Subject: Plate feeder for our reader

Hello,

We sell a benchtop plate reader to small screening labs, where somebody has to sit and change plates by hand. Please design a motorised microplate stacker that stands at the reader's right, feeds it plates one at a time and stacks them again afterwards. A lab PC commands it over USB. We expect to build 500 a year.

Plates are 96-well to ANSI/SLAS 1 to 4, without lids, up to 100 g each, stacking at 13 mm pitch. A run is 20 plates, which a technician brings or takes away in one hand, without tools, at no more than 30 N. Some labs will later want runs of 50, so whatever bears the stack must take 50 N. It must be possible to restore the original order. A plate should reach the reader's carrier within 25 s, no more than 0.5 mm off its place, and a power cut must not drop one.

The reader's right feet are 33 mm across, 12 mm tall, 324 mm apart and adjustable by 6 mm; its flank is 50 mm to their right. The carrier takes the plate with its long side parallel to the front, centred 32 mm left of those feet and 65 mm behind the front one, underside 100 mm above the bench. The reader's front is a step no higher than 100 mm; its tall housing starts 150 mm behind the front foot.

You have 300 mm of bench beyond the reader's flank, cables aside, 600 mm of depth, and a shelf 650 mm up. One person carries the unit, so 15 kg at most without plates. Power is our 24 V, 60 W adapter. Plates get spilled, and everything within reach is wiped with 70% ethanol.

Parts and labour should stay under €1,800 a unit, and tooling under €60,000, spread over five years. We are a small instrument workshop: nobody here welds, and two people assemble with hand tools.

Regards

# The design

## What the reader and the bench dictate

I measure x from the middle of the chassis, y back from the unit's front and z up from the bench. With the reader's right feet at x = -188, its flank is at -138 and its plate at x = -220, y = 89. The tall housing starts at y = 174.

The load cases are:
- a 50 N stack on the lift or on its supports;
- 20 plates in a hand, 19.6 N;
- carriage, gripper and plate on the arm, taken as 10 N;
- a drive run into its end stop.

## Where the two stacks stand, and how a plate crosses

| Choice | Option | Result |
|---|---|---|
| Stacks | side by side | a 138 mm bay and 16 mm of deck add 154 mm to 265: 419 mm, over 300 |
| | **one behind the other** | 265 mm beyond the flank |
| Taking a plate | gripper, from the top | 19 x 13 = 247 mm of vertical stroke; 25 s on a 1 mm screw at 10 rev/s |
| | **lift, from the bottom** | every plate leaves at one height |
| Crossing | arm swinging half a turn | the plate arrives reversed, with well A1 at the wrong corner |
| | **straight slide** | 220 mm, plate not turned |

The input bay is in front (y = 252) and the output bay behind (383). A shuttle runs under both and forward to y = 89, where an overhead arm takes the plate.

## Letting go of one plate only

Each bay has two sprung pawls, one at each end of the plate. Their tips stand at x = 62.2 and the flange ends at 63.88, so they reach 1.7 mm under it, or 1.2 mm when the plate lies against one end of its 128.8 mm bore.

The nest rises 53.5 mm, from 125 to 178.5, and takes the stack 2.5 mm off the pawls. Solenoids swing these out by 9.2 degrees. The nest sinks, the pawls close above the bottom plate's flange, and the second plate lands on them. Without current they stay shut.

Under 50 N each pawl carries 25 N, 11.3 mm from its pivot. The set screw that stops it, 13.5 mm beyond the pivot, takes 25 x 11.3 / 13.5 = 21 N. This bends the pawl's 1.5 mm web, 48 mm wide between its sides, at roughly 50 MPa, which is little for stainless steel.

For stacking, the lift pushes a plate up past the pawls, which give way and spring back. This reverses the order. Solenoids in both bays therefore let the output stack go back to the input side.

## A magazine that can be carried

The run travels in a magazine of two bent channels on milled end bars. Four sprung hooks hold the plates while it is carried, and the deck's sills press them open when it is seated. Channels up to z = 482 hold 23 plates: 176 + 22 x 13 + 14.35 = 476. Tapered legs and a bay mouth 2 mm wider all round guide it in.

## Drives: fast along, locked up and down

The shuttle and the arm use screws of 8 mm lead: 80 mm/s at 10 rev/s. A 2 mm lead would need 8 s for the shuttle's 163 mm alone. The lift has a 2 mm lead, and the head and jaws 1 mm, so that friction should hold them without current.

Run into its front stop, the shuttle's drive can push 450 N, 42 mm above the bend of its motor bracket: 450 x 42 x 6 / (44 x 3²) = 286 MPa. 5052-H32 yields at 193, so this bracket must be thicker or ribbed.

All five motors are bought with their screws, four as shafts and the head's as a rod that passes through its motor, which saves couplings and their alignment. The lift motor hangs to 1 mm above the floor, so the shuttle's single rail stands beside it, at x = -46.

## Reaching over the reader

The arm is a frame of two 6 mm beams and two end plates, with two 8 mm rods inside. With 5 N at the middle of its 346 mm span, a rod sags 5 x 346³ / (48 x 210,000 x 201) = 0.10 mm.

The held plate's underside is at 135 and the carrier at 100. The head's 38 mm stroke covers that with 3 mm left.

One screw with opposite threads closes both jaws, so the plate is centred in y. Foam pads, squeezed by 0.9 of their 3 mm, should give about 8 N a jaw; that is still to be measured. In x the nest leaves the plate 0.32 mm each way.

The reader's right feet stand in two cups on a baseplate. Slots in the docking angle that holds it give 3.75 mm each way in y, where the arm can't correct, and 1.75 mm in x. The cups raise those feet by 3.5 mm, which their adjustment takes up.

## Where weight and tooling money go

The floor is 184 x 487 x 8 mm: 1.9 kg in aluminium and 5.6 kg in steel. Steel would bring the unit to 16.9 kg, so the chassis is aluminium.

€60,000 over 2,500 units is €24 each. I keep it for moulding the five covers. The other pieces need no more than drill jigs and a simple bending form, and are screwed, pressed or bonded together, since nobody welds.

| Pieces | Material | Process | What it asks of the shape |
|---|---|---|---|
| Five covers | ABS | injection moulding | 3 mm walls, 1 degree draft, cored bosses |
| Window; badge | polycarbonate | cut from sheet and film; window bent hot | one thickness |
| Walls, panels, skirts, housing | 5052-H32 | laser, most bent; powder coat | holes clear of bends |
| Brackets, docking plates, shield, handles, channels | 5052-H32 | laser and bend | inner radius of one thickness |
| Floor, beams, end plates, shuttle plate | 6061-T6 | laser, then drill jig | threads and seats drilled |
| Deck, end bars, nest, blocks, lift guide, cups, cable tray, carriage, gripper | 6061-T6 | milling | round inside corners, few set-ups |
| Crossbars, ram, foot spacers | 6061-T6 | turning | stock diameters |
| Pawls, hooks | stainless 304 | laser; pawls bent | pivots drilled afterwards |
| Lift, arm and drop rods | hardened shaft steel | facing, tapping, grooving | ground surface kept |
| Jaw rods; handle bushes | stainless 303; brass | turning | stock diameters |
| Springs; pads | stainless 304; foam | coiling; cutting from sheet | closed ends; one thickness |
| Controller board | FR4 | etching, soldering | sockets at the edge |

Bought parts include the motors, rail, ball bushes, solenoids, sensors, drag chains, power button, dowels and screws.

## Order of assembly

1. Feet, rail and controller board on the floor.
2. Shuttle with its lift, end brackets, motor, then the drip shield.
3. Right wall; deck with its pawls, slid in so that their forks pass under the solenoids' pins; left wall and docking angle.
4. The arm, built on the bench and lowered on.
5. Front panel, covers, skirts and rear housing.
6. Baseplate, then magazines. The reader is set in the slots and the places are taught.

## Check against the brief

| Target | Verdict |
|---|---|
| 300 mm beyond the flank | met: 127 + 138 = 265 |
| 600 mm deep | met: 511 over the rear screw heads |
| Shelf at 650 mm | met: 522 with the handle up, 597 with the front magazine lifted 75 to pass over the arm |
| 15 kg | met by estimate: 11.8 + 2 x 0.7 = 13.2 |
| Run of 20 | met: 23 |
| 30 N in one hand, no tools | met: 6.8 + 19.6 = 26.4 N |
| 50 N stack | met: pawls as above, 12.5 N on each hook, lift drive rated at 130 N |
| Original order | met, by a second pass of about 5 min |
| 25 s | to be tested: 17 s at 10 rev/s, without ramps |
| 0.5 mm | missed if the reader shifts after teaching: 0.32 in the nest + up to 1 across the cups = 1.32; the cups must clamp the feet, and the rest is to be tested |
| Power cut | to be tested: the lift's screw under 50 N and the jaws' under 8 N, both with a lead angle of 5.2 degrees; one that turns back needs a finer lead |
| Reader's feet and carrier | met: 34 mm cups, 324 apart; the plate can go down to 97 and crosses the 100 mm step at 135; the arm ends 13 mm ahead of the tall housing |
| 24 V, 60 W | met: motors 25 W, all four solenoids 20 W, which leaves 15 W for board and sensors |
| SLAS plates | met: 1 mm of play in length and 2 mm in width in the magazine |
| USB | opening for the socket provided; board and commands to be tested |
| Hand tools, no welding | met, with a hand press for nuts, bushes and dowels |
| Spills and ethanol | missed by the plain steel rods, see below; the rest is to be tested, above all the window's hot bend; a shield and two floor drains keep spills off the board |
| €1,800 and €60,000 | not costed, so quotes are needed before release; served by motors bought with their screws, cut and bent sheet, and moulds for covers only |

Besides the changes, tests and quotes named above, one trade-off and two open points remain. The raised jaws clear a plate on the nest by only 3.6 mm, so lidded plates are excluded. All motors lose current while either magazine is out, which protects fingers in the bays but interrupts the run; below the open arm the carriage can still push with 280 N, and needs a guard or less current. The ground rods are plain steel and need a film of oil, which spills and ethanol wash off: they must become hardened stainless.

design.py (build123d, millimetres) builds the pieces and their assembly, and ends with product, the parts list, where each made piece names the folder of its shop programs. Its other words: bodies: what moves as one, the first standing still; joins: how the copies of a body hold; joints: a tree, each at 0 in the pose drawn; stops: copies that meet at the end of a range; couples: gears, screws, belts and cables; followers: pushed along until they touch; springs: their two ends; cables: drawn only; order: each copy with the way it comes from, and how far; show: about six seconds of the product at work; carries: the load of its use; yearly: how many are made in a year; spec: the ratings, loads, sizes and flows of such a product. Part 1 of 3:

FILE: design.py
"""Motorised microplate stacker: two magazines, a shuttle with a lift, and a side arm with a gripper."""
import math
from functools import cache

from build123d import *


# x = 0 is the middle of the chassis, y = 0 the front face. Pieces of shuttle, carriage and bays are
# built about the middle of the plate that they carry. All heights count from the bench.
SUB = Mode.SUBTRACT
UP, DOWN, RIGHT, LEFT, REAR, FRONT = (0, 0, 1), (0, 0, -1), (1, 0, 0), (-1, 0, 0), (0, 1, 0), (0, -1, 0)
BOTH = (-1, 1)
TIGHT, BOND = 0.01, 0.03  # reamed so much under a dowel that is pressed in, or over what is bonded or slips in
HEAD, WASHER = {2: 3.8, 2.5: 4.5, 3: 5.5, 4: 7, 5: 8.5}, {3: 0.5, 4: 0.8}  # across an ISO 4762 head; through an ISO 7089 washer
CLINCH, FLUSH_NUT = {3: 4.2, 4: 5.4}, 7.37  # holes for self-clinching nuts and standoffs, and for the flush M4 nut
JOURNAL, PLAIN_BUSH, BUSH_FLANGE = 5, 7, 1  # flanged plastic bush 5 x 7 x 5
DOWEL_L, DOWEL_OVER = 16, 0.01  # ISO 8734 dowels; m6 is so much over its nominal size

# Microplate, ANSI/SLAS 1 to 4
PLATE_L, PLATE_W, PLATE_H, PLATE_FLANGE = 127.76, 85.48, 14.35, 2.41
PLATE_TOP_L, PLATE_TOP_W, PLATE_PITCH, STACKED = 123.5, 81.3, 13, 8

# Stations
Y_ARM, Y_IN, Y_OUT = 89, 252, 383  # middle of the plate under the arm, in the input bay and in the output bay
X_READER, Z_HELD = -220, 135  # the plate that hangs over the reader
Z_STACK = 176  # underside of a stack, on the pawls

# Chassis
SHEET, SIDE_T, HALF = 1.5, 3, 95  # panels, walls, half the width over the walls
INSIDE = HALF - SIDE_T
Y_FRONT, Y_BACK = 17.5, 509
FLOOR_Z0, FLOOR_Z1, EDGE_Z = 26, 34, 30.5  # the floor, and the screws into its edges
FOOT_D, FOOT_H = 25, 12
FEET = [(x, y) for x in (-81, 81) for y in (40, 452)]
SKIRT_X, SKIRT_SEAM, SOCKET_Y0, SOCKET_Z0 = 117, 192, 341, 30
SOCKETS, SOCKET_Z = {"power": 363, "usb": 393, "serial": 423}, 48.5
BUTTON = (-80.5, Y_FRONT, 45)
BUTTON_TRAVEL, BUTTON_PUSH, BUTTON_SEATS = 2, 4, (-11, -1)  # the switch's rated push in newtons; its spring's seats in the body and under the cap
BUTTON_SPRING_D, BUTTON_WIRE, BUTTON_FREE, BUTTON_RATE = 7, 0.6, 12, 1  # the return spring that comes in the switch; rate in N/mm

# Covers
WALL, DRAFT, CORNER, EDGE = 3, 1, 5, 3.5
X_LEFT, X_RIGHT, X_BULGE, X_SEAM, X_TIP, X_LIP, SEAM = -117, 120, 127, 87, -313, 85, 0.8
Y_SEAM, Y_COVER_END, Y_CREASE, ARM_HALF = 205, 465, 80, 71.5
Z_HEM, Z_BULGE, Z_ARM, Z_SIDE, Z_BROW, Z_TOP, SLOPE = 67, 115, 162, 172, 181, 222, 21
RISE = math.tan(math.radians(SLOPE))
WINDOW_X, WINDOW_Y, PANE, REBATE = (-292, -152), (42, 126), 1.5, 5
SLOTS, SLOT_Y0, SLOT_PITCH, SLOT_W, SLOT_Z = 19, 228, 10.5, 2.5, 148
BADGE, BADGE_AT = (51, 13.5, 0.5), (-77.5, 160)
BOSS_WALL, BOSS_HOLE, INSERT_D, COVER_POST, LUG_L, LUG_W, WELL_D = 2.5, 3.4, 5, 20, 14, 13, 9
STUDS, STUD_D, STUD_L, KEYHOLE, KEYHOLE_EYE = [(x, z) for x in (-58, 58) for z in (85, 128)], 6, 2, 8, 9  # the front cover pulls off downward
DETENT_Z, DETENT_D, DETENT_L, BALL_D, BALL_STROKE = 153, 5, 14, 3, 0.9  # the ball plunger that keeps it up

# Docking plate
DOCK_T, DOCK_X, DOCK_Y, DOCK_RISE = 2, -218, (2, 370), 5
DOCK_SLOT, DOCK_WASHER = (7.5, 11.5), (16, 1.2)  # the reader is set to the gripper in these slots
CUP, CUP_H, CUP_D, CUP_FLOOR, CUP_X, CUP_Y = 43, 8, 34, 1.5, -188, (24, 348)

# Deck, with its two bays
DECK_Z0, DECK_LEDGE, DECK_Z1, DECK_HALF, DECK_Y = 155, 164.5, 180, 83, (162, 458)
BAY_L, BAY_W, BAY_NOTCH, BAY_SILL, SILL_HALF, BAY_R = 138, 115, 73, 158, 57, 4.5  # inside of a bay
MOUTH, MOUTH_CHAMFER, SILL_Y = 2, 1, 44.25  # above the ledge a bay is so much wider all round, so that a tilted magazine doesn't wedge
RIM_NOTCH = (33, 5)  # half width and depth, across the deck's rims
Z_HOUSING = DECK_LEDGE + SHEET

# Pawls
PAWL_PIVOT, PAWL_TIP, PAWL_HALF, PAWL_WEB, PAWL_HEEL, PAWL_SWING = (73.5, 147), 62.2, 23.2, 138.5, 66, 9.2
PAWL_PIN, PAWL_SPRING_X, PAWL_SPRING_L, PAWL_WIRE, SPRING_D = 5, 68.5, 11.5, 0.35, 3
PAWL_STEPS = (PAWL_WEB + 1.1, 142, 145)  # of the block's underside
PAWL_SETTER = (87, 9.5)  # the set screw that stops the shut pawl, and so sets its tip to a gauge

# Solenoid, ordered without its spring: the pawl lifts the plunger
PULL_SOLENOID_FRAME = 30  # frame length
PULL_SOLENOID_W = 16  # frame width
PULL_SOLENOID_H = 14  # frame height
PULL_SOLENOID_T = 1.2  # thickness of the frame's steel
PULL_SOLENOID_AXIS = 7.9  # plunger axis above the base
PULL_SOLENOID_PLUNGER = 5.5  # plunger diameter
PULL_SOLENOID_PIN = 2  # push pin diameter
PULL_SOLENOID_STROKE = 10  # stroke
PULL_SOLENOID_SPRING = 5  # length of the pressed spring
PULL_SOLENOID_EYE = 6  # plunger stands out beyond the spring's clip
PULL_SOLENOID_EYE_D = 2  # cross hole in the plunger's end
PULL_SOLENOID_SCREW = 3  # thread of the two holes in the base
PULL_SOLENOID_HOLES = 15  # between the two holes, along x
SOLENOID_STROKE, SOLENOID_EYE, LINK_PIN = 1.7, 23.3, 2  # the part of the stroke that is used; the cross hole, drawn in
SOLENOID_X, SOLENOID_Z = INSIDE - PULL_SOLENOID_AXIS, PAWL_WEB + LINK_PIN / 2 - SOLENOID_EYE - SOLENOID_STROKE

# Magazine
MAG_T, BORE_L, BORE_W, MAG_LIP, MAG_Z0, MAG_Z1 = 2, 128.8, 87.5, 27, 188, 482
MAG_X, MAG_Y = BORE_L / 2 + MAG_T, BORE_W / 2 + MAG_T
MAG_WINDOW, MAG_WINDOW_Z, FOOT_X, FOOT_Y = (41, 182), 310, (46, 64), 53.5
TONGUE_Z, FLARE, FLARE_L = Z_STACK - 5, math.radians(12), 10
BAR_X, BAR_Y, BAR_RELIEF, CROSSBAR = BAY_L / 2 - 0.2, BAY_W / 2 - 0.25, 47, (72, 184.5)
LEG_X, LEG_Z, LEG_TAPER, BAR_CHAMFER = 62, BAY_SILL - 6, 2.5, 1  # the legs' tips are tapered at 30 degrees both ways
HOOK_X, HOOK_T, HOOK_PIN, HOOK_PIVOT, HOOK_SWING, HOOK_BACK = 53, 3, 3, (51.5, 162.5), 20, 55.5
HOOK_SPRING_Y, HOOK_SPRING_Z, HOOK_SPRING_L, HOOK_WIRE = 49, 169.8, 7, 0.2
HANDLE_Z, HANDLE_W, HANDLE_REACH, HANDLE_TAIL, HANDLE_DROOP = 471, 20, 49.3, 17, 13
PIVOT_D, PIVOT_L, PIVOT_BORE, PIVOT_COLLAR = 5.9, 4, 4.1, (9, 1.5)
BUMPER = (52, -MAG_Y, 461)

# Shuttle and lift
RAIL_X, RAIL_L, RAIL_Y, RAIL_H, BLOCK_HOLES, OVERRUN = -46, 360, 236, 24, (19, 15), 2
SHUTTLE_Z0, SHUTTLE_Z1, SHUTTLE_HALF, Y_SCREW_Z = FLOOR_Z1 + RAIL_H, FLOOR_Z1 + RAIL_H + 5, 33, 82
Y_STOPS = (Y_ARM - OVERRUN - SHUTTLE_HALF, Y_OUT + OVERRUN + SHUTTLE_HALF)
NUT_BLOCK, GUIDE_X, GUIDE_Y, LIFT_ROD_Y, LIFT, RAM_D = 24, 16, 44, 31, 53.5, 24
NEST_Z0, NEST_Z1, NEST_POST, LEAD_IN = 119, 125, 4, 1.5
NEST_L, NEST_W, END_POST, SIDE_POST = 128.4, 86.2, (32, 39), (SILL_HALF + 1, 61.5)  # SBS nest; where its posts begin and end
NUT_FLANGE, NUT_BORE, NEMA17, PILOT = 3.5, 10.4, 15.5, 22.5  # Tr8 nut; NEMA 17 flange
RAM_Z0 = SHUTTLE_Z1 + 0.3 + NUT_FLANGE
FAST_LEAD, LIFT_LEAD, GRIP_LEAD = 8, 2, 1
BUSH_8, BUSH_6 = 15, 12  # outsides of ball bushes
SHUTTLE_SCREW, ARM_SCREW, LIFT_SCREW, SCREW_END = 373, 360, 65, 8  # lengths; the long screws end in a turned journal
LIFT_STOP_Z, STOP_WASHER = NEST_Z0 - 26, (12, 1)  # the shoulders under the lift's bushes, and what meets them
NEST_SINK, HEAD_SINK = (8.5, 2.5), (6.5, 1.8)  # counterbores: the guide rods float on their screws until these are tightened
SENSOR, SENSOR_GAP, SENSOR_L, LONG_SENSOR, SENSOR_HOLD = 5, 0.4, 25, 38, 8  # thread M5 x 0.5, by which the gap at the stop is set

# Arm, carriage and gripper
BEAM_T, END_T, BEAM_Y, BEAM_Z, ARM_X = 6, 8, (27, 151), (163, 191), (-266, 80)  # BEAM_Y and ARM_X: inner faces
ARM_RODS, X_SCREW, X_STOPS = [(41, 181), (140, 176)], (131.5, 196), (X_READER - 3, 3)
SLAB_X, HEAD_Z0, HEAD_Z1, ROOF_Z = (33, 63), 150, 154, (174, 179)
DROP_X, DROP_Y, DROP_RODS, DROP, MOTOR_ROOM = 48, 96, (74, 118), 38, 29
CLIP_Z = HEAD_Z1 + 19 + DROP
GRIP_Z, GRIP_WALL, JAW_ROD_X, JAW_IN, JAW_OUT, JAW_OPEN, JAW_SHUT = 161, (103, 109), 18, 27, 47, 4, 1
GRIP_MOTOR_L, JAW_FLAG = 38, (-26.5, 165)
PAD_T, PAD_H, SQUEEZE = 3, 6, 0.9  # microcellular urethane foam, which takes little set: about 8 N a jaw
FINGER_X, FINGER_W, FINGER_Y, FINGER_Z = 26, 8, PLATE_TOP_W / 2 + PAD_T - SQUEEZE, Z_HELD + 8  # above the tallest flange, 7.62
CLIP_GROOVE, CLIP_W, CLIP_T, ROD_TIP = 4, 0.75, 0.7, 2.5  # for DIN 6799 clips of size 4
JAW_NUT, JAW_CLIPS = 8, (JAW_IN - BUSH_FLANGE - JAW_SHUT - CLIP_W, JAW_OUT + BUSH_FLANGE + JAW_OPEN)

# Cables: two drag chains, the tray that holds the arm's, clips, and the way through the left wall
LINK_L, LINK_W, LINK_H, LINK_T, STANDOFF, CHAIN_X = 20, 10, 8, 2, 10, 28.5  # a chain's end link; the lane of the shuttle's chain
BRACKET_Y, WALL_HOLE, WALL_GROMMET = 72, (318, 135), (20, 15, SIDE_T)
TRAY_X, TRAY_Y, TRAY_Z, TRAY_ROOT = -92, (44, 52), (194, 200), 12
CLIP_SIZES, CLIP_LEGS = {"Cable clip": 6, "Loom clip": 10}, 2.4  # nylon P-clips
CLIP_GRIP = CLIP_LEGS + WASHER[4]

# Rods: diameter, length, and size and depth of the threads at the lower and the upper end
CROSS_ROD = (6, 2 * BAR_RELIEF, [(3, 8), (3, 8)])
LIFT_ROD = (8, NEST_Z0 - LIFT_STOP_Z + LIFT, [(4, 11), (4, 11)])
ARM_ROD = (8, ARM_X[1] - ARM_X[0], [(4, 10.5), (4, 10.5)])
DROP_ROD = (6, CLIP_Z - HEAD_Z1 + ROD_TIP, [(3, 8)])
JAW_ROD = (JOURNAL, 2 * (JAW_CLIPS[1] + ROD_TIP), [])
CHAMFER = 0.3

# Controller board, and the shield that leads spills past it to the drains
BOARD_X, BOARD_Y, BOARD_Z, BOARD_T = (39, 90, 117), (280, 346, 490), 40, 1.6
BOARD_OUTLINE = [(BOARD_X[i], BOARD_Y[j]) for i, j in ((0, 0), (1, 0), (1, 1), (2, 1), (2, 2), (0, 2))]
BOARD_HOLES = [(44, 285), (85, 285), (86, 372), (86, 408), (44, 485), (86, 485)]
MOTOR_PLUGS = {name: (44.5, 300 + 25 * i) for i, name in enumerate(("grip", "drop", "carriage", "lift", "shuttle"))}
SENSOR_PLUGS = {name: (46 + 28 * (i // 7), 466 - 8 * (i % 7))
                for i, name in enumerate(("bay 1", "bay 2", "magazine 1", "magazine 2", "shuttle", "lift", "carriage", "plate", "drop", "jaw"))}
BUTTON_PLUG, SOLENOID_PLUGS = (82, 338), [(97, 483), (109, 483)]
SHIELD_X, SHIELD_Y, SHIELD_Z, DRAIN_X, DRAIN_D = (23.5, 36, 116), (277, 492), (61.5, 65), 10, 8


def at(point, way=UP, x=None):
    """A place whose z axis points along way."""
    return Plane(point, x_dir=x, z_dir=way).location


def pair(x, y, z, way=UP):
    """Four places, mirrored in x and y."""
    return [at((i * x, j * y, z), way) for i in BOTH for j in BOTH]


def flange_of_motor(place, half=NEMA17):
    return [place * p for p in pair(half, half, 0)]


def behind(sensor, face):
    """The place on a sensor's axis at this x, y or z, looking back along it."""
    way = Plane(sensor).z_dir
    return at(sensor.position + way * (face * sum(way) - sensor.position.dot(way)), -way)


HERE, SHUTTLE, CARRIAGE = [Pos()], Pos(0, Y_IN), Pos(X_READER, 0)
BAYS = [Pos(0, Y_IN), Pos(0, Y_OUT)]
SIDES = [bay * Rot(Z=turn) for bay in BAYS for turn in (0, 180)]  # right then left, or rear then front, of each bay
SOLENOIDS = [side * at((INSIDE, 0, SOLENOID_Z), LEFT, UP) for side in SIDES]
JAWS = [CARRIAGE * Pos(0, Y_ARM) * Rot(Z=turn) for turn in (0, 180)]
CUPS = [Pos(CUP_X, y, DOCK_T) for y in CUP_Y]
Y_NUT = at((RAIL_X, -NUT_BLOCK / 2, Y_SCREW_Z), FRONT)
X_NUT = at((SLAB_X[0], *X_SCREW), LEFT)
Y_MOTOR = at((RAIL_X, Y_STOPS[1] + SIDE_T, Y_SCREW_Z), FRONT)
X_MOTOR = at((ARM_X[0] - END_T, *X_SCREW), RIGHT)
END_BUSHES = [at((RAIL_X, Y_STOPS[0], Y_SCREW_Z), REAR), at((ARM_X[1], *X_SCREW), LEFT)]
DETENT = at((0, Y_FRONT - 0.3, DETENT_Z), FRONT)
Y_SENSOR = at((RAIL_X - BLOCK_HOLES[0], Y_STOPS[0] + SHUTTLE_HALF - BLOCK_HOLES[1] - HEAD[5] / 2 - SENSOR_GAP, SHUTTLE_Z1 + 3.5), REAR)  # faces a screw's head
X_SENSOR = at((X_STOPS[1] + DROP_X + 10, DROP_Y + 11.5, ROOF_Z[1] + 3.5), DOWN)  # a screw's head of the drop motor passes under it
LIFT_SENSOR = at((RAM_D / 2 + SENSOR_GAP, 0, RAM_Z0 + 3.5), LEFT)
PLATE_SENSOR = at((27, 80, HEAD_Z0), DOWN)
DROP_SENSOR = at((37.5, 115.5, HEAD_Z1 + SENSOR_GAP), DOWN)
JAW_SENSOR = at((JAW_FLAG[0], Y_ARM + JAW_IN - JAW_SHUT - 3 - SENSOR_GAP, JAW_FLAG[1]), REAR)  # faces the flag screw's head
MAGAZINE_SENSORS = [bay * at((-75.5, 51.5, DECK_Z1)) for bay in BAYS]  # under an end bar's ear; no motor has current unless both see theirs
BAY_SENSORS = [bay * at((-74, 34, 146), RIGHT) for bay in BAYS]  # see a plate on the rising nest, or a second one on the lowered nest
LOCK_NUTS = [behind(Y_SENSOR, Y_STOPS[0] - SIDE_T), SHUTTLE * behind(LIFT_SENSOR, GUIDE_X), behind(X_SENSOR, TRAY_Z[1]),
             *[CARRIAGE * behind(*seat) for seat in ((PLATE_SENSOR, HEAD_Z1), (JAW_SENSOR, GRIP_WALL[0]), (DROP_SENSOR, ROOF_Z[1]))],
             *[behind(p, DECK_Z0) for p in MAGAZINE_SENSORS], *[behind(p, -HALF) for p in BAY_SENSORS]]

# The chains' end links, with x toward the chain, and the stick-on clips, with x along the cable
FLOOR_END, SHUTTLE_END = at((CHAIN_X, 220, FLOOR_Z1), UP, FRONT), at((CHAIN_X, -19, SHUTTLE_Z1), UP, FRONT)
TRAY_END, CARRIAGE_END = (at((x, y, sum(TRAY_Z) / 2), REAR, RIGHT) for x, y in ((TRAY_X + 12, TRAY_Y[1]), (0, BRACKET_Y + STANDOFF)))
CHAIN_ENDS = [FLOOR_END, SHUTTLE * SHUTTLE_END, TRAY_END, CARRIAGE * CARRIAGE_END]
STICK_CLIPS = {"Beam clip": (3.6, [at((x, BEAM_Y[1] + 2.8, BEAM_Z[1]), UP, RIGHT) for x in (40, -100, -240)]),
               "Tray clip": (6, [at((x, TRAY_Y[0], sum(TRAY_Z) / 2), FRONT, RIGHT) for x in (40, -70)])}

# Screws: standard, the places under their heads, and the frames in which these repeat
# Those that ride on shuttle or carriage go in with thread lock, which joins leaves out
SCREWS = {
    "Foot screw": ("ISO4762 M5x25", [at((x, y, FOOT_H - 3.4), DOWN) for x, y in FEET], HERE),
    "Wall screw": ("ISO7380 M4x10", [at((HALF, y, EDGE_Z), RIGHT) for y in (70, 190, 310, 470)] + [at((-HALF, 430, EDGE_Z), LEFT)], HERE),
    "Angle screw": ("ISO7380 M4x12", [at((-HALF - DOCK_T, y, EDGE_Z), LEFT) for y in (70, 190, 310)], HERE),
    "Dock screw": ("ISO4762 M4x8", [at((-110, y, 2 * DOCK_T + DOCK_RISE + DOCK_WASHER[1])) for y in (40, 330)], HERE),
    "Cup screw": ("ISO10642 M3x8", [at((i * 16.5, -i * 16.5, -DOCK_T), DOWN) for i in BOTH], CUPS),
    "Rail screw": ("ISO4762 M4x16", [at((RAIL_X, RAIL_Y - 150 + 60 * i, FLOOR_Z1 + 9.7)) for i in range(6)], HERE),
    "Bracket screw": ("ISO4762 M4x10", [at((RAIL_X + i * 11, y, FLOOR_Z1 + SIDE_T)) for y in (Y_STOPS[0] - 20, Y_STOPS[1] + 20) for i in BOTH], HERE),
    "Shuttle motor screw": ("ISO4762 M3x6", flange_of_motor(Y_MOTOR * Pos(Z=SIDE_T)), HERE),
    "Board screw": ("ISO4762 M3x12", [at((x, y, BOARD_Z + BOARD_T)) for x, y in BOARD_HOLES], HERE),
    "Shield screw": ("ISO7380 M4x8", [at((CHAIN_X, y, FLOOR_Z1 + SHEET)) for y in (305, 470)], HERE),
    "Solenoid screw": ("ISO7380 M3x5", [at((HALF + WASHER[3], 0, SOLENOID_Z + i * PULL_SOLENOID_HOLES / 2), RIGHT) for i in BOTH], SIDES),
    "Deck screw": ("ISO7380 M4x10", [at((i * HALF, y, 159.5), (i, 0, 0)) for i in BOTH for y in (185, 318, 440)], HERE),
    "Pawl block screw": ("ISO4762 M3x16", [at((87, i * 15, DECK_LEDGE)) for i in BOTH], SIDES),
    "Pawl set screw": ("ISO4026 M3x16", [at((*PAWL_SETTER, PAWL_WEB + 16))], SIDES),
    "Beam screw": ("ISO7380 M3x10", [at((i * HALF, y, z), (i, 0, 0)) for y in (24, 154) for i in BOTH for z in (128, 152)], HERE),
    "End plate screw": ("ISO10642 M3x12", [at((x, y, z), way) for y, way in ((BEAM_Y[0] - BEAM_T, FRONT), (BEAM_Y[1] + BEAM_T, REAR))
                                           for x in (ARM_X[0] - END_T / 2, ARM_X[1] + END_T / 2) for z in (168, 186)], HERE),
    "Arm rod screw": ("ISO10642 M4x16", [at((x, y, z), way) for x, way in ((ARM_X[0] - END_T, LEFT), (ARM_X[1] + END_T, RIGHT)) for y, z in ARM_RODS[x > 0:]], HERE),
    "Arm rod setting screw": ("ISO7380 M4x16", [at((ARM_X[1] + END_T, *ARM_RODS[0]), RIGHT)], HERE),  # floats in its hole, so that the rods are set parallel
    "Arm motor screw": ("ISO4762 M3x12", flange_of_motor(X_MOTOR * Pos(Z=END_T)), HERE),
    "Stop screw": ("ISO4762 M4x5", [at((x, BEAM_Y[1], 185), FRONT) for x in (X_STOPS[0] + SLAB_X[0] - 3.5, X_STOPS[1] + SLAB_X[1] + 3.5)], HERE),  # beside the lead screw
    "Panel screw": ("ISO7380 M4x8", [at((x, y, FLOOR_Z0 - SHEET), DOWN) for x, y in ((-15, 32), (45, 32), (80, 95), (80, 165), (80, 215), (80, 290))], HERE),
    "Housing top screw": ("ISO7380 M3x8", [at((i * 40, 452, Z_HOUSING)) for i in BOTH], HERE),
    "Housing rear screw": ("ISO7380 M4x8", [at((i * 60, Y_BACK, EDGE_Z), REAR) for i in BOTH], HERE),
    "Socket panel screw": ("ISO7380 M3x6", [at((X_RIGHT, 500, z), RIGHT) for z in (36.5, 156)], HERE),
    "Front panel screw": ("ISO7380 M4x10", [at((i * 78, Y_FRONT, 133), FRONT) for i in BOTH], HERE),
    "Front cover screw": ("TAPPING 4.2x13", [at((x, Y_FRONT + SHEET, z), REAR) for x, z in STUDS], HERE),
    "Side cover screw": ("ISO7380 M4x10", [at((HALF + WALL, y, z), RIGHT, way) for y, way in ((Y_SEAM - 11, REAR), (Y_COVER_END + 11, FRONT)) for z in (95, 135)], HERE),
    "Corner cover screw": ("ISO7380 M4x10", [at((HALF + WALL, y, Z_HEM - 10), RIGHT, UP) for y in (50, 170)], HERE),
    "Corner top screw": ("ISO4762 M4x14", [at((ARM_X[1], 92, 209), LEFT)], HERE),
    "Left cover screw": ("ISO4762 M4x10", [at((-HALF - WALL, y, 115), LEFT) for y in (180, 340, 445)], HERE),
    "Shuttle screw": ("ISO4762 M5x12", [Pos(RAIL_X) * p for p in pair(*BLOCK_HOLES, SHUTTLE_Z1)], [SHUTTLE]),
    "Nut block screw": ("ISO10642 M4x12", [at((RAIL_X, i * 6, SHUTTLE_Z0), DOWN) for i in BOTH], [SHUTTLE]),
    "Shuttle nut screw": ("ISO4762 M3x10", [at((RAIL_X + i * 8, -NUT_BLOCK / 2 - NUT_FLANGE, Y_SCREW_Z), FRONT) for i in BOTH], [SHUTTLE]),
    "Lift motor screw": ("ISO10642 M3x8", pair(NEMA17, NEMA17, SHUTTLE_Z1), [SHUTTLE]),
    "Guide screw": ("ISO4762 M4x12", pair(10.5, 39, SHUTTLE_Z0, DOWN), [SHUTTLE]),
    "Lift nut screw": ("ISO7380 M3x10", [at((0, i * 8, RAM_Z0 - NUT_FLANGE), DOWN) for i in BOTH], [SHUTTLE]),
    "Ram screw": ("ISO10642 M3x16", [at((i * 8.8, 0, NEST_Z1)) for i in BOTH], [SHUTTLE]),
    "Nest screw": ("ISO7380 M4x12", [at((0, i * LIFT_ROD_Y, NEST_Z1 - NEST_SINK[1])) for i in BOTH], [SHUTTLE]),
    "Lift stop screw": ("ISO7380 M4x8", [at((0, i * LIFT_ROD_Y, LIFT_STOP_Z - LIFT - STOP_WASHER[1]), DOWN) for i in BOTH], [SHUTTLE]),
    "Arm nut screw": ("ISO4762 M3x10", [at((SLAB_X[0] - NUT_FLANGE, X_SCREW[0], X_SCREW[1] + i * 8), LEFT) for i in BOTH], [CARRIAGE]),
    "Drop motor screw": ("ISO4762 M2.5x8", flange_of_motor(Pos(DROP_X, DROP_Y, ROOF_Z[1]), 11.5), [CARRIAGE]),
    "Cable bracket screw": ("ISO7380 M3x8", [at((SLAB_X[0] - SHEET, 58, z), LEFT) for z in (178.5, 186.5)], [CARRIAGE]),
    "Carriage clip screw": ("ISO7380 M4x8", [at((-44, BRACKET_Y, 199), FRONT, RIGHT)], [CARRIAGE]),
    "Wall clip screw": ("ISO7380 M4x10", [at((HALF, 120, 135), RIGHT, FRONT)], HERE),
    "Floor clip screw": ("ISO7380 M4x8", [at((55, y, FLOOR_Z1 + CLIP_GRIP), UP, RIGHT) for y in (250, 170)], HERE),
    "Chain screw": ("ISO10642 M3x8", [at((i * LINK_L / 4, 0, LINK_T)) for i in BOTH], CHAIN_ENDS),
    "Tray screw": ("ISO4762 M3x16", [at((ARM_X[1] + END_T, y, sum(TRAY_Z) / 2), RIGHT) for y in (60, 105)], HERE),
    "Drop rod screw": ("ISO7380 M3x8", [at((DROP_X, y, HEAD_Z0 + HEAD_SINK[1]), DOWN) for y in DROP_RODS], [CARRIAGE]),
    "Flag screw": ("ISO4762 M3x6", [at((JAW_FLAG[0], JAW_IN, JAW_FLAG[1]), FRONT)], JAWS[:1]),
    "Grip motor screw": ("ISO4762 M2x8", flange_of_motor(at((0, GRIP_WALL[1], GRIP_Z), REAR), 8), [CARRIAGE]),
    "Channel screw": ("ISO4762 M3x8", [at((x, j * FOOT_Y, MAG_Z0 + MAG_T)) for x in FOOT_X for j in BOTH], SIDES),
    "Crossbar screw": ("ISO4762 M3x16", [at((i * CROSSBAR[0], BAR_Y, CROSSBAR[1]), REAR) for i in BOTH], SIDES),
    "Hook screw": ("ISO4026 M4x5", [at((i * (BAR_X - 0.5), *HOOK_PIVOT), (i, 0, 0)) for i in BOTH], SIDES),
    "Handle screw": ("ISO7380 M4x6", [at((MAG_X + PIVOT_L, 0, HANDLE_Z), RIGHT)], SIDES),
}
PITCH = {2: 0.4, 2.5: 0.45, 3: 0.5, 4: 0.7, 5: 0.8}
CLEARANCE = {2: 2.4, 2.5: 2.9, 3: 3.4, 4: 4.5, 5: 5.5}


def screw_size(standard):
    kind, size = standard.split()
    return kind, *map(float, size.lstrip("M").split("x"))


def placed(name):
    """All places of these screws in the product."""
    return [frame * p for frame in SCREWS[name][2] for p in SCREWS[name][1]]


def chain_screws(end):
    return [end * p for p in SCREWS["Chain screw"][1]]


# The P-clips and their seats, with x toward the cable; the screws of the covers that go into the walls' nuts
CLIP_NAMES = ["Cable clip"] + ["Loom clip"] * 3
CLIPS = [*[p * Pos(Z=-t) * Rot(X=180) for name, t in (("Carriage clip screw", SHEET), ("Wall clip screw", SIDE_T)) for p in placed(name)],
         *[p * Pos(Z=-CLIP_GRIP) for p in placed("Floor clip screw")]]
COVER_SCREWS = placed("Side cover screw") + placed("Corner cover screw") + placed("Left cover screw")


def block(x0, x1, y0, y1, z0, z1, mode=Mode.ADD):
    with Locations(((x0 + x1) / 2, (y0 + y1) / 2, (z0 + z1) / 2)):
        Box(abs(x1 - x0), abs(y1 - y0), abs(z1 - z0), mode=mode)


def pin(d, z0, z1, places=HERE, mode=Mode.ADD):
    with Locations(*[p * Pos(Z=(z0 + z1) / 2) for p in places]):
        Cylinder(d / 2, abs(z1 - z0), mode=mode)


def drill(places, d, depth):
    pin(d, -depth, 0, places, SUB)


def clear(name, places=None):
    """Clearance holes for these screws."""
    kind, d, length = screw_size(SCREWS[name][0])
    drill(places or SCREWS[name][1], CLEARANCE[d], length)
    if kind == "ISO10642":
        with Locations(*(places or SCREWS[name][1])):
            Cone(0, 1.12 * d, 1.12 * d, align=(Align.CENTER, Align.CENTER, Align.MAX), mode=SUB)


def tap(name, places=None, past=3):
    """Threads for these screws, so many pitches past their tips."""
    _, d, length = screw_size(SCREWS[name][0])
    drill(places or SCREWS[name][1], d, length + past * PITCH[d])


def prism(plane, points, start, end, radius=0):
    """A third number in a point is that corner's own radius."""
    with BuildPart() as solid:
        with BuildSketch(plane.offset(start)) as outline:
            Polygon(*[p[:2] for p in points], align=None)
            for u, v, *own in points:
                if own or radius:
                    fillet(outline.vertices().sort_by_distance((u, v, 0))[0], *own or [radius])
        extrude(amount=end - start, dir=plane.z_dir)
    return solid.part


def mirrored(half):
    return [*half, *[(-u, *rest) for u, *rest in half[::-1]]]


def strip(plane, points, start, end, t=SHEET, radius=None):
    """Sheet that is bent along this middle line, with an inner radius of one thickness."""
    with BuildPart() as solid:
        with BuildSketch(plane.offset(start)):
            with BuildLine():
                FilletPolyline(*points, radius=(radius or t) + t / 2)
            trace(line_width=t)
        extrude(amount=end - start, dir=plane.z_dir)
    return solid.part


XZ = Plane((0, 0, 0), x_dir=RIGHT, z_dir=FRONT)  # offsets count toward the front


# ---------------------------------------------------------------- chassis

def make_floor():
    with BuildPart() as floor:
        block(-INSIDE, INSIDE, Y_FRONT + 2 * SHEET, Y_BACK - SHEET, FLOOR_Z0, FLOOR_Z1)
        for name in ("Foot screw", "Rail screw", "Bracket screw", "Board screw", "Shield screw", "Panel screw", "Floor clip screw"):
            tap(name, past=8)
        tap("Chain screw", chain_screws(FLOOR_END), past=8)
        pin(DRAIN_D, FLOOR_Z0, FLOOR_Z1, [bay * Pos(DRAIN_X) for bay in BAYS], SUB)
        for name in ("Wall screw", "Angle screw", "Housing rear screw"):
            tap(name)
    return floor.part


def wall(side, ya, yb, za, zb):
    y0, y1 = Y_FRONT + SHEET, Y_BACK - 2 * SHEET
    outline = [(y0, FLOOR_Z0 + 2), (y0 + 2, FLOOR_Z0), (y1, FLOOR_Z0), (y1, DECK_LEDGE), (DECK_Y[0], DECK_LEDGE), (DECK_Y[0], Z_ARM - 1), (y0, Z_ARM - 1)]
    with BuildPart() as plate:
        add(prism(Plane.YZ, outline, side * INSIDE, side * HALF))
        add(prism(Plane.YZ, [(ya, za), (yb, za), (yb, zb), (ya, zb)], -HALF, HALF, 4), mode=SUB)
        for name in ("Wall screw", "Angle screw", "Deck screw", "Beam screw", "Solenoid screw", "Wall clip screw"):
            clear(name, placed(name))
        drill(COVER_SCREWS, CLINCH[4], WALL + SIDE_T)
    return plate.part


def make_left_wall():
    with BuildPart() as plate:
        add(wall(-1, 32, 146, 85, 180))  # the gripper passes here
        drill(BAY_SENSORS, SENSOR, SENSOR_L)
        drill([at((-HALF, *WALL_HOLE), LEFT)], WALL_GROMMET[0], SIDE_T)
    return plate.part


def make_right_wall():
    return wall(1, BOARD_Y[1] - 4, BOARD_Y[2] + 4, BOARD_Z - 3, Z_HEM)  # board and shield pass here


def make_drip_shield():
    x, z = SHIELD_X[1] + SHEET / 2, FLOOR_Z1 + SHEET / 2
    with BuildPart() as shield:
        add(strip(XZ, [(SHIELD_X[0], z), (x, z), (x, SHIELD_Z[0]), (SHIELD_X[2], SHIELD_Z[1])], -SHIELD_Y[0], -SHIELD_Y[1]))
        with BuildSketch(Plane(origin=(x, 0, SHIELD_Z[0]), x_dir=(SHIELD_X[2] - x, 0, SHIELD_Z[1] - SHIELD_Z[0]), y_dir=REAR)):
            with Locations((INSIDE - 1 - x, BOARD_Y[1] - 2)):
                Rectangle(40, 80, align=(Align.MIN, Align.MAX))  # clears the wall
        extrude(amount=SHEET, both=True, mode=SUB)
        clear("Shield screw")
    return shield.part


def make_foot_spacer():
    with BuildPart() as spacer:
        pin(FOOT_D, 0, FLOOR_Z0 - FOOT_H)
        pin(CLEARANCE[5], 0, FLOOR_Z0, mode=SUB)
    return spacer.part


def make_front_panel():
    y, z = Y_FRONT + SHEET / 2, FLOOR_Z0 - SHEET / 2
    with BuildPart() as panel:
        add(strip(Plane.YZ, [(y, 140), (y, z), (40, z)], -HALF, HALF))
        for i in BOTH:
            block(i * 62, i * HALF, 27, 40, 0, FLOOR_Z0, SUB)  # clears the feet
        drill([at(BUTTON, FRONT)], 16.2, SHEET)
        with BuildSketch(XZ.offset(-Y_FRONT)), Locations(*STUDS):  # keyholes
            with Locations((0, -KEYHOLE / 2)):
                SlotOverall(KEYHOLE + STUD_D, STUD_D + 0.3, rotation=90)
            with Locations((0, -KEYHOLE)):
                Circle(KEYHOLE_EYE / 2)
        extrude(amount=-SHEET, mode=SUB)
        clear("Panel screw")
        clear("Front panel screw")
    return panel.part


def skirt(y0, y1, flange_from):
    x, z = SKIRT_X - SHEET / 2, FLOOR_Z0 - SHEET / 2
    with BuildPart() as panel:
        add(strip(XZ, [(x, Z_HEM - 0.3), (x, z), (HALF + 0.5, z)], -y0, -y1))
        block(70, HALF + 1, flange_from, y1, FLOOR_Z0 - SHEET, FLOOR_Z0)
        clear("Panel screw")
    return panel.part


def make_corner_skirt():  # with a relief where its two bends meet
    x, y = SKIRT_X - SHEET / 2, Y_FRONT + SHEET / 2
    with BuildPart() as panel:
        add(skirt(Y_FRONT + 3 * SHEET, SKIRT_SEAM - SEAM / 2, 60))
        add(strip(Plane.XY, [(x, 40), (x, y), (HALF + SEAM, y)], FLOOR_Z0 + 2 * SHEET, Z_HEM - 0.3))
        block(HALF + SEAM, SKIRT_X - 3 * SHEET, Y_FRONT, Y_FRONT + SHEET, FLOOR_Z0 - SHEET, Z_HEM - 1)
    return panel.part


def make_side_skirt():
    return skirt(SKIRT_SEAM + SEAM / 2, SOCKET_Y0 - 0.5, SKIRT_SEAM + SEAM / 2)


def make_rear_housing():
    y, top, right, left = Y_BACK - SHEET / 2, Z_HOUSING - SHEET / 2, X_RIGHT - 1.5 * SHEET, -HALF - SHEET / 2
    with BuildPart() as housing:
        add(strip(Plane.YZ, [(446, top), (y, top), (y, FLOOR_Z0)], -INSIDE, HALF - 0.3))
        add(strip(Plane.XY, [(right, BOARD_Y[2] + 2), (right, y), (0, y)], SOCKET_Z0, Z_HOUSING - 3 * SHEET))
        add(strip(Plane.XY, [(left, Y_COVER_END + 1), (left, y), (0, y)], FLOOR_Z0, Z_HOUSING - 3 * SHEET))
        clear("Housing top screw")
        clear("Housing rear screw")
        drill(SCREWS["Socket panel screw"][1], CLINCH[3], 2 * SHEET)
    return housing.part


def make_socket_panel():
    x, y0, y1 = X_RIGHT - SHEET / 2, SOCKET_Y0 + SHEET / 2, Y_COVER_END + 0.5
    with BuildPart() as panel:
        block(X_RIGHT - SHEET, X_RIGHT, SOCKET_Y0 + 3 * SHEET, Y_BACK, SOCKET_Z0 + 2 * SHEET, Z_HOUSING - 2 * SHEET)
        add(prism(Plane.YZ, [(300, Z_HEM - 0.5), (y1, Z_HEM - 0.5), (y1, 200), (300, 200)], HALF, X_BULGE, CORNER), mode=SUB)
        add(strip(XZ, [(x, 150), (x, Z_HOUSING - SHEET / 2), (HALF + 0.3, Z_HOUSING - SHEET / 2)], -y1, -Y_BACK))
        add(strip(XZ, [(x, 50), (x, SOCKET_Z0 + SHEET / 2), (HALF + 3, SOCKET_Z0 + SHEET / 2)], -SOCKET_Y0 - 3 * SHEET, -BOARD_Y[2]))
        add(strip(Plane.XY, [(x, 355), (x, y0), (HALF + 1, y0)], SOCKET_Z0 + 3 * SHEET, Z_HEM - 0.5))
        block(X_RIGHT - SHEET, X_RIGHT, BOARD_Y[2] + 2, Y_BACK, SOCKET_Z0, 50)
        with BuildSketch(Plane.YZ.offset(X_RIGHT)):
            with Locations((SOCKETS["power"], SOCKET_Z), (SOCKETS["usb"], SOCKET_Z)):
                Rectangle(15, 16)
            with Locations((SOCKETS["serial"], SOCKET_Z)):
                Circle(9)
        extrude(amount=-SHEET, mode=SUB)
        clear("Socket panel screw")
    return panel.part


def make_dock_angle():
    x, z = -HALF - DOCK_T / 2, 1.5 * DOCK_T + DOCK_RISE
    with BuildPart() as angle:
        add(strip(XZ, [(x, 40), (x, z), (-142, z)], -31, -DOCK_Y[1] + 30, DOCK_T))
        clear("Angle screw")
        with BuildSketch(*map(Plane, SCREWS["Dock screw"][1])):
            RectangleRounded(*DOCK_SLOT, 2)
        extrude(amount=-2 * DOCK_T, mode=SUB)
    return angle.part


def make_baseplate():
    low, high, run = DOCK_T / 2, DOCK_T / 2 + DOCK_RISE, 10
    with BuildPart() as plate:  # a raised band passes under the docking angle
        add(strip(XZ, [(DOCK_X, low), (-141 - run, low), (-141, high), (-94, high), (-94 + run, low), (-68, low)], -DOCK_Y[0], -DOCK_Y[1], DOCK_T))
        block(-161, 0, 0, 27, -1, 20, SUB)
        block(-97, 0, 0, 57, -1, 20, SUB)  # clears the front foot
        block(-161, 0, DOCK_Y[1] - 25, DOCK_Y[1], -1, 20, SUB)
        fillet(plate.edges().filter_by(Axis.Z).group_by(Axis.X)[0], 4)
        clear("Cup screw", placed("Cup screw"))
        drill(SCREWS["Dock screw"][1], CLINCH[4], 8)
    return plate.part


def make_cup():
    with BuildPart() as cup:
        with BuildSketch():
            RectangleRounded(CUP, CUP, 3)
        extrude(amount=CUP_H)
        pin(CUP_D, CUP_FLOOR, CUP_H, mode=SUB)  # takes a foot of the reader
        tap("Cup screw", past=6)
    return cup.part


# ---------------------------------------------------------------- covers
# Each has a body, which is its outside, and is that less the room one wall further in.

def tray(plane, outline, depth, inset):
    """A drafted block with round edges, from its rim on the plane."""
    with BuildPart() as solid:
        with BuildSketch(plane) as rim:
            Polygon(*outline, align=None)
            fillet(rim.vertices(), CORNER)
            if inset:
                offset(amount=-inset)
        extrude(amount=depth - inset, dir=plane.z_dir, taper=DRAFT)
        fillet(solid.faces().sort_by(Axis(plane.origin, plane.z_dir))[-1].edges(), max(EDGE - inset, 1))
    return solid.part


def bosses(name, seat, root, hole=BOSS_HOLE):
    """Cored bosses for these screws, from the wall at root to the face that they seat on; both count from under the head."""
    with BuildPart() as posts:
        with Locations(*[p * Pos(Z=-seat) for p in SCREWS[name][1]]):
            Cone(hole / 2 + BOSS_WALL + 0.3, hole / 2 + BOSS_WALL, root - seat + 0.5, align=(Align.CENTER, Align.CENTER, Align.MAX))
            Cone(hole / 2 - 0.2, hole / 2, root - seat - 0.5, align=(Align.CENTER, Align.CENTER, Align.MAX), mode=SUB)
    return posts.part


def lugs(name, rim):
    """From the rim's plane up to these screws' heads; each reaches along its screw's x to the cover."""
    with BuildPart() as ears:
        with BuildSketch(*[Plane(p).offset(rim - HALF - WALL) for p in SCREWS[name][1]]), Locations((LUG_L / 2, 0)):
            SlotCenterToCenter(LUG_L, LUG_W)
        extrude(amount=HALF + WALL - rim, taper=DRAFT)
    return ears.part


def cored(name):
    """Drafted holes through the wall under these screws' heads."""
    with Locations(*SCREWS[name][1]):
        Cone(CLEARANCE[4] / 2 + 0.1, CLEARANCE[4] / 2, WALL, align=(Align.CENTER, Align.CENTER, Align.MAX), mode=SUB)


def chassis_room(y0):
    return prism(XZ, mirrored([(HALF, 0), (HALF, Z_HOUSING + 0.5), (DECK_HALF, Z_HOUSING + 0.8)]), -y0, -Y_BACK)


def arm_shape(inset):
    lean, y0, y1 = math.tan(math.radians(DRAFT)), Y_ARM - ARM_HALF, Y_ARM + ARM_HALF
    brow = Z_TOP - (Y_CREASE - y0) * RISE
    section = [(y0 - 20 * lean, Z_ARM - 20), (y1 + 20 * lean, Z_ARM - 20), (y1 - (Z_TOP - Z_ARM) * lean, Z_TOP), (Y_CREASE, Z_TOP), (y0 + (brow - Z_ARM) * lean, brow)]
    with BuildPart() as solid:
        with BuildSketch(Plane.YZ.offset(X_SEAM)) as profile:
            Polygon(*section, align=None)
            fillet(profile.vertices(), CORNER)
            if inset:
                offset(amount=-inset)
        extrude(amount=X_TIP - X_SEAM - 5, dir=RIGHT)
        split(bisect_by=Plane((X_TIP + inset, 0, Z_ARM), z_dir=(1, 0, -lean)))
        fillet(solid.faces().sort_by(Axis.X)[0].edges(), max(EDGE - inset, 1))
        split(bisect_by=Plane.XY.offset(Z_ARM))
    return solid.part


@cache
def arm_cover_body():
    with BuildPart() as rebate:
        block(*WINDOW_X, *WINDOW_Y, Z_ARM, Z_TOP + 1)
        add(arm_shape(PANE), mode=SUB)
    with BuildPart() as body:
        add(arm_shape(0))
        add(rebate.part, mode=SUB)
        split(bisect_by=Plane((X_SEAM, 0, Z_ARM), z_dir=(-1, 0, -0.01)))  # draft at the open end
    return body.part


def make_arm_cover():
    with BuildPart() as cover:
        add(arm_cover_body())
        add(arm_shape(WALL), mode=SUB)
        block(WINDOW_X[0] + REBATE, WINDOW_X[1] - REBATE, WINDOW_Y[0] + REBATE, WINDOW_Y[1] - REBATE, Z_ARM, Z_TOP, SUB)
        add(prism(XZ, [(-2.8, Z_ARM), (2.8, Z_ARM), (2.3, 186), (-2.3, 186)], -150, -170), mode=SUB)  # slips over the thumb screw
    return cover.part


def make_window():
    z, y0 = Z_TOP - PANE / 2, WINDOW_Y[0] + 0.6
    crease = Y_CREASE + PANE / 2 * math.tan(math.radians(SLOPE / 2))
    line = [(y0, z - (crease - y0) * RISE), (crease, z), (WINDOW_Y[1] - 0.3, z)]
    return strip(Plane.YZ, line, WINDOW_X[0] + 0.3, WINDOW_X[1] - 0.3, PANE, CORNER - PANE)


def front_shape(inset):
    rim, notch = Y_FRONT - 0.3, Z_BROW + 1.5 - inset
    with BuildPart() as solid:
        with BuildSketch(XZ.offset(-rim)):
            with Locations(((X_LEFT + X_SEAM) / 2, (Z_HEM + Z_TOP) / 2)):
                Rectangle(X_SEAM - X_LEFT - 2 * inset, Z_TOP - Z_HEM - 2 * inset)
        extrude(amount=rim - inset, taper=DRAFT)
        split(bisect_by=Plane((0, 0, Z_BROW), z_dir=(0, RISE, -1)).offset(inset))
        fillet([e for e in solid.edges() if e.center().Y < rim - 0.1], max(EDGE - inset, 1))
        with BuildSketch(XZ):  # finger notch
            with Locations((-2, notch + 10)):
                Rectangle(78 + 2 * inset, 20)
        extrude(amount=-rim, taper=DRAFT, mode=SUB)
    return solid.part


@cache
def front_cover_body():
    with BuildPart() as body:
        add(front_shape(0))
        with BuildSketch(XZ), Locations(BADGE_AT):
            RectangleRounded(BADGE[0] + 0.6, BADGE[1] + 0.6, 1.3)
        extrude(amount=-BADGE[2], mode=SUB)
    return body.part


def detent_rib():
    """Its hump lies on the ball: steep below, to hold the cover up, and gentle above, to let it on."""
    crest, rise, z = DETENT.position.Y - 0.2, 1.3, DETENT_Z
    hump = [(0, z - 5), (crest - rise, z - 5), (crest - rise, z), (crest, z + rise), (crest, z + rise + 1), (crest - rise, z + 7), (crest - rise, z + 9), (0, z + 9)]
    with BuildPart() as rib:
        with BuildSketch(XZ.offset(-WALL)), Locations((0, z + 2)):
            Rectangle(2.4, 12)
        extrude(amount=-crest, taper=DRAFT)
        add(prism(Plane.YZ, hump, -WALL, WALL), mode=Mode.INTERSECT)
    return rib.part


def make_front_cover():
    with BuildPart() as cover:
        add(front_cover_body())
        add(front_shape(WALL), mode=SUB)
        add(bosses("Front cover screw", STUD_L, Y_FRONT + SHEET - WALL))
        add(detent_rib())
    return cover.part


def make_badge():
    with BuildPart() as badge:
        with BuildSketch():
            RectangleRounded(*BADGE[:2], 1)
        extrude(amount=BADGE[2])
    return badge.part

@cache
def corner_cover_body(inset=0):
    rim, y0, y1, end = Plane.YZ.offset(X_SEAM + SEAM), Y_ARM - ARM_HALF, Y_ARM + ARM_HALF, Y_SEAM - SEAM / 2
    lower = [(0, Z_HEM), (end, Z_HEM), (end, Z_SIDE), (130, Z_SIDE), (40, Z_BROW + 40 * RISE), (0, Z_BROW)]
    bulge = [(y0, Z_BULGE), (y1, Z_BULGE), (y1, Z_TOP), (Y_CREASE, Z_TOP), (y0, Z_TOP - (Y_CREASE - y0) * RISE)]
    with BuildPart() as body:
        add(tray(rim, lower, X_RIGHT - rim.origin.X, inset))
        add(tray(rim, bulge, X_BULGE - rim.origin.X, inset))
        if not inset:
            add(lugs("Corner cover screw", rim.origin.X))  # behind the skirt
    return body.part


def make_corner_cover():
    with BuildPart() as cover:
        add(corner_cover_body())
        add(corner_cover_body(WALL), mode=SUB)
        add(chassis_room(Y_FRONT - 0.3), mode=SUB)
        add(prism(Plane.XY, [(X_SEAM, 85), (98, 85.5), (98, 145.5), (X_SEAM, 146)], Z_TOP - 2 * WALL, Z_TOP), mode=SUB)  # finger notch
        add(prism(XZ, [(HALF, 85), (HALF + WALL + 0.4, 86), (HALF + WALL + 0.4, 144), (HALF, 145)], -Y_SEAM, 2 * WALL - Y_SEAM), mode=SUB)  # over the side cover's lugs
        add(bosses("Corner top screw", END_T + COVER_POST, X_BULGE - WALL - ARM_X[1], INSERT_D))
        cored("Corner cover screw")
    return cover.part


def flank(side, y0, inset):
    outline = [(side * y, z) for y, z in ((y0, Z_HEM), (Y_COVER_END, Z_HEM), (Y_COVER_END, Z_SIDE), (y0, Z_SIDE))][::side]
    return tray(Plane((side * X_LIP, 0, 0), x_dir=(0, side, 0), z_dir=(side, 0, 0)), outline, (X_RIGHT if side > 0 else -X_LEFT) - X_LIP, inset)


@cache
def side_cover_body():
    with BuildPart() as body:
        add(flank(1, Y_SEAM + SEAM / 2, 0))
        with BuildSketch(Plane.YZ.offset(X_RIGHT)):
            with Locations(*[(SLOT_Y0 + i * SLOT_PITCH, SLOT_Z + 15) for i in range(SLOTS)]):
                Rectangle(SLOT_W, 30)
        extrude(amount=-7, taper=DRAFT, mode=SUB)
        add(lugs("Side cover screw", X_LIP))  # behind corner cover and socket panel
    return body.part


def make_side_cover():
    with BuildPart() as cover:
        add(side_cover_body())
        add(flank(1, Y_SEAM + SEAM / 2, WALL), mode=SUB)
        add(chassis_room(0), mode=SUB)
        cored("Side cover screw")
    return cover.part


@cache
def left_cover_body(inset=0):
    with BuildPart() as body:
        add(flank(-1, DECK_Y[0], inset))
        with Locations(*[p * Pos(Z=-inset) for p in SCREWS["Left cover screw"][1]]):  # wells for the screws
            Cone(WELL_D / 2 + inset, WELL_D / 2 + inset + 0.5, 25, align=(Align.CENTER, Align.CENTER, Align.MIN), mode=SUB)
    return body.part


def make_left_cover():  # lies behind the arm
    with BuildPart() as cover:
        add(left_cover_body())
        add(left_cover_body(WALL), mode=SUB)
        add(chassis_room(0), mode=SUB)
        cored("Left cover screw")
    return cover.part


# ---------------------------------------------------------------- deck and pawls

def make_deck():
    with BuildPart() as deck:
        block(-INSIDE, INSIDE, *DECK_Y, DECK_Z0, DECK_LEDGE)
        with BuildSketch(Plane.XY.offset(DECK_LEDGE)), Locations((0, (Y_IN + Y_OUT) / 2)):
            RectangleRounded(2 * DECK_HALF, Y_OUT - Y_IN + BAY_W + 10, 8)
        extrude(amount=DECK_Z1 - DECK_LEDGE)
        with BuildSketch(Plane.XY.offset(DECK_Z0)), Locations(*BAYS):
            Rectangle(BAY_L, BAY_W)
            RectangleRounded(2 * BAY_NOTCH, 66, BAY_R)  # room for the pawls
            with GridLocations(BAY_L - 6, BAY_W - 6, 2, 2):
                Circle(BAY_R)  # relieved corners
        extrude(amount=DECK_Z1 - DECK_Z0, mode=SUB)
        for wider, depth, taper in ((MOUTH, DECK_Z1 - DECK_LEDGE, 0), (MOUTH + MOUTH_CHAMFER, MOUTH_CHAMFER, 45)):  # mouths
            with BuildSketch(Plane.XY.offset(DECK_Z1)), Locations(*BAYS):
                RectangleRounded(BAY_L + 2 * wider, BAY_W + 2 * wider, BAY_R + wider - MOUTH)
            extrude(amount=-depth, taper=taper, mode=SUB)
        block(-RIM_NOTCH[0], RIM_NOTCH[0], *DECK_Y, DECK_Z1 - RIM_NOTCH[1], DECK_Z1, SUB)
        with BuildSketch(Plane.XY.offset(DECK_Z0)), Locations(*SIDES):  # sills: they carry the magazine and press its hooks open
            with Locations((0, SILL_Y)):
                Rectangle(2 * SILL_HALF, BAY_W / 2 - SILL_Y, align=(Align.CENTER, Align.MIN))
            with Locations((0, BAY_W / 2 - BAY_R / 2)):
                Rectangle(2 * (SILL_HALF + BAY_R), BAY_R)
            with Locations(*[(i * (SILL_HALF + BAY_R), BAY_W / 2 - BAY_R) for i in BOTH]):
                Circle(BAY_R, mode=SUB)
        extrude(amount=BAY_SILL - DECK_Z0)
        tap("Deck screw")
        tap("Housing top screw", past=8)
        clear("Pawl block screw", placed("Pawl block screw"))
        drill([side * at((*PAWL_SETTER, DECK_LEDGE)) for side in SIDES], CLEARANCE[3], DECK_LEDGE - DECK_Z0)  # for the key
        drill(MAGAZINE_SENSORS, SENSOR, SENSOR_HOLD)
        drill([behind(p, DECK_Z0) for p in MAGAZINE_SENSORS], CLEARANCE[SENSOR], DECK_Z1 - DECK_Z0 - SENSOR_HOLD)
    return deck.part


def make_pawl_block():
    half = PAWL_HALF - 0.4
    with BuildPart() as body:
        block(PAWL_HEEL, INSIDE - 1, -half, half, PAWL_STEPS[2], DECK_Z0)
        block(PAWL_HEEL, 80, -half, half, PAWL_STEPS[1], DECK_Z0)
        block(PAWL_HEEL, 80, -21, 21, PAWL_STEPS[0], DECK_Z0)  # stops the open pawl
        drill([at((*PAWL_SETTER, DECK_Z0))], 3, DECK_Z0 - PAWL_WEB)
        drill([at((PAWL_PIVOT[0], PAWL_HALF, PAWL_PIVOT[1]), REAR)], PAWL_PIN - TIGHT, 2 * PAWL_HALF)
        drill([at((PAWL_SPRING_X, 0, PAWL_WEB), DOWN)], SPRING_D + 0.2, PAWL_SPRING_L)
        tap("Pawl block screw", past=8)
    return body.part


def make_pawl():
    y, z = PAWL_HALF + SHEET / 2, PAWL_WEB - SHEET / 2
    finger = [(PAWL_HEEL, 130), (79, 130), (79, 152), (71, 154), (67.5, Z_STACK), (PAWL_TIP, Z_STACK), (PAWL_TIP, Z_STACK - 1), (65, 168), (65, 150), (PAWL_HEEL, 144)]
    with BuildPart() as pawl:
        add(strip(Plane.YZ, [(-y, Z_STACK), (-y, z), (y, z), (y, Z_STACK)], 60, 80))
        add(prism(XZ, finger, -30, 30), mode=Mode.INTERSECT)
        block(78, INSIDE - 2, -19, 19, PAWL_WEB - SHEET, PAWL_WEB)  # tail, forked round the solenoid's plunger
        with BuildSketch(Plane.XY.offset(PAWL_WEB)), Locations((SOLENOID_X + 10, 0)):
            SlotCenterToCenter(20, 10.5)
        extrude(amount=-SHEET, mode=SUB)
        drill([at((PAWL_PIVOT[0], 30, PAWL_PIVOT[1]), REAR)], PAWL_PIN + 0.1, 60)
    return pawl.part


def make_spring(length, wire, d=SPRING_D):
    with BuildPart() as spring:
        pin(d, 0, length)
        pin(d - 2 * wire, 0, length, mode=SUB)
    return spring.part


def make_pawl_spring():
    return make_spring(PAWL_SPRING_L, PAWL_WIRE)


# ---------------------------------------------------------------- magazine

def make_channel():
    x, y, lip, z = MAG_X - MAG_T / 2, MAG_Y - MAG_T / 2, MAG_X - MAG_LIP, MAG_Z0 + 2 * MAG_T
    with BuildPart() as channel:
        add(strip(Plane.XY, [(lip, -y), (x, -y), (x, y), (lip, y)], z, MAG_Z1, MAG_T))
        fillet(channel.edges().filter_by(Axis.Y).group_by(Axis.Z)[-1].group_by(Axis.X)[0], 12)
        block(BORE_L / 2, MAG_X, -33, 33, 184, z)
        tongue = [(x + FLARE_L * math.sin(FLARE), TONGUE_Z - FLARE_L * math.cos(FLARE)), (x, TONGUE_Z), (x, z)]
        add(strip(XZ, tongue, -20, 20, MAG_T))  # centres the lowest plate on the pawls, and leads a rising one in
        for j in BOTH:  # feet
            add(strip(Plane.YZ, [(j * y, z + 5), (j * y, MAG_Z0 + MAG_T / 2), (j * 58, MAG_Z0 + MAG_T / 2)], lip, 60, MAG_T))
            block(59, 73, j * 49.5, j * 58, MAG_Z0, MAG_Z0 + MAG_T)
        with BuildSketch(Plane.YZ.offset(MAG_X)), Locations((0, MAG_WINDOW_Z)):
            RectangleRounded(*MAG_WINDOW, 6)
        extrude(amount=-MAG_T, mode=SUB)
        clear("Channel screw")
        drill(SCREWS["Handle screw"][1], FLUSH_NUT, 6)
    return channel.part
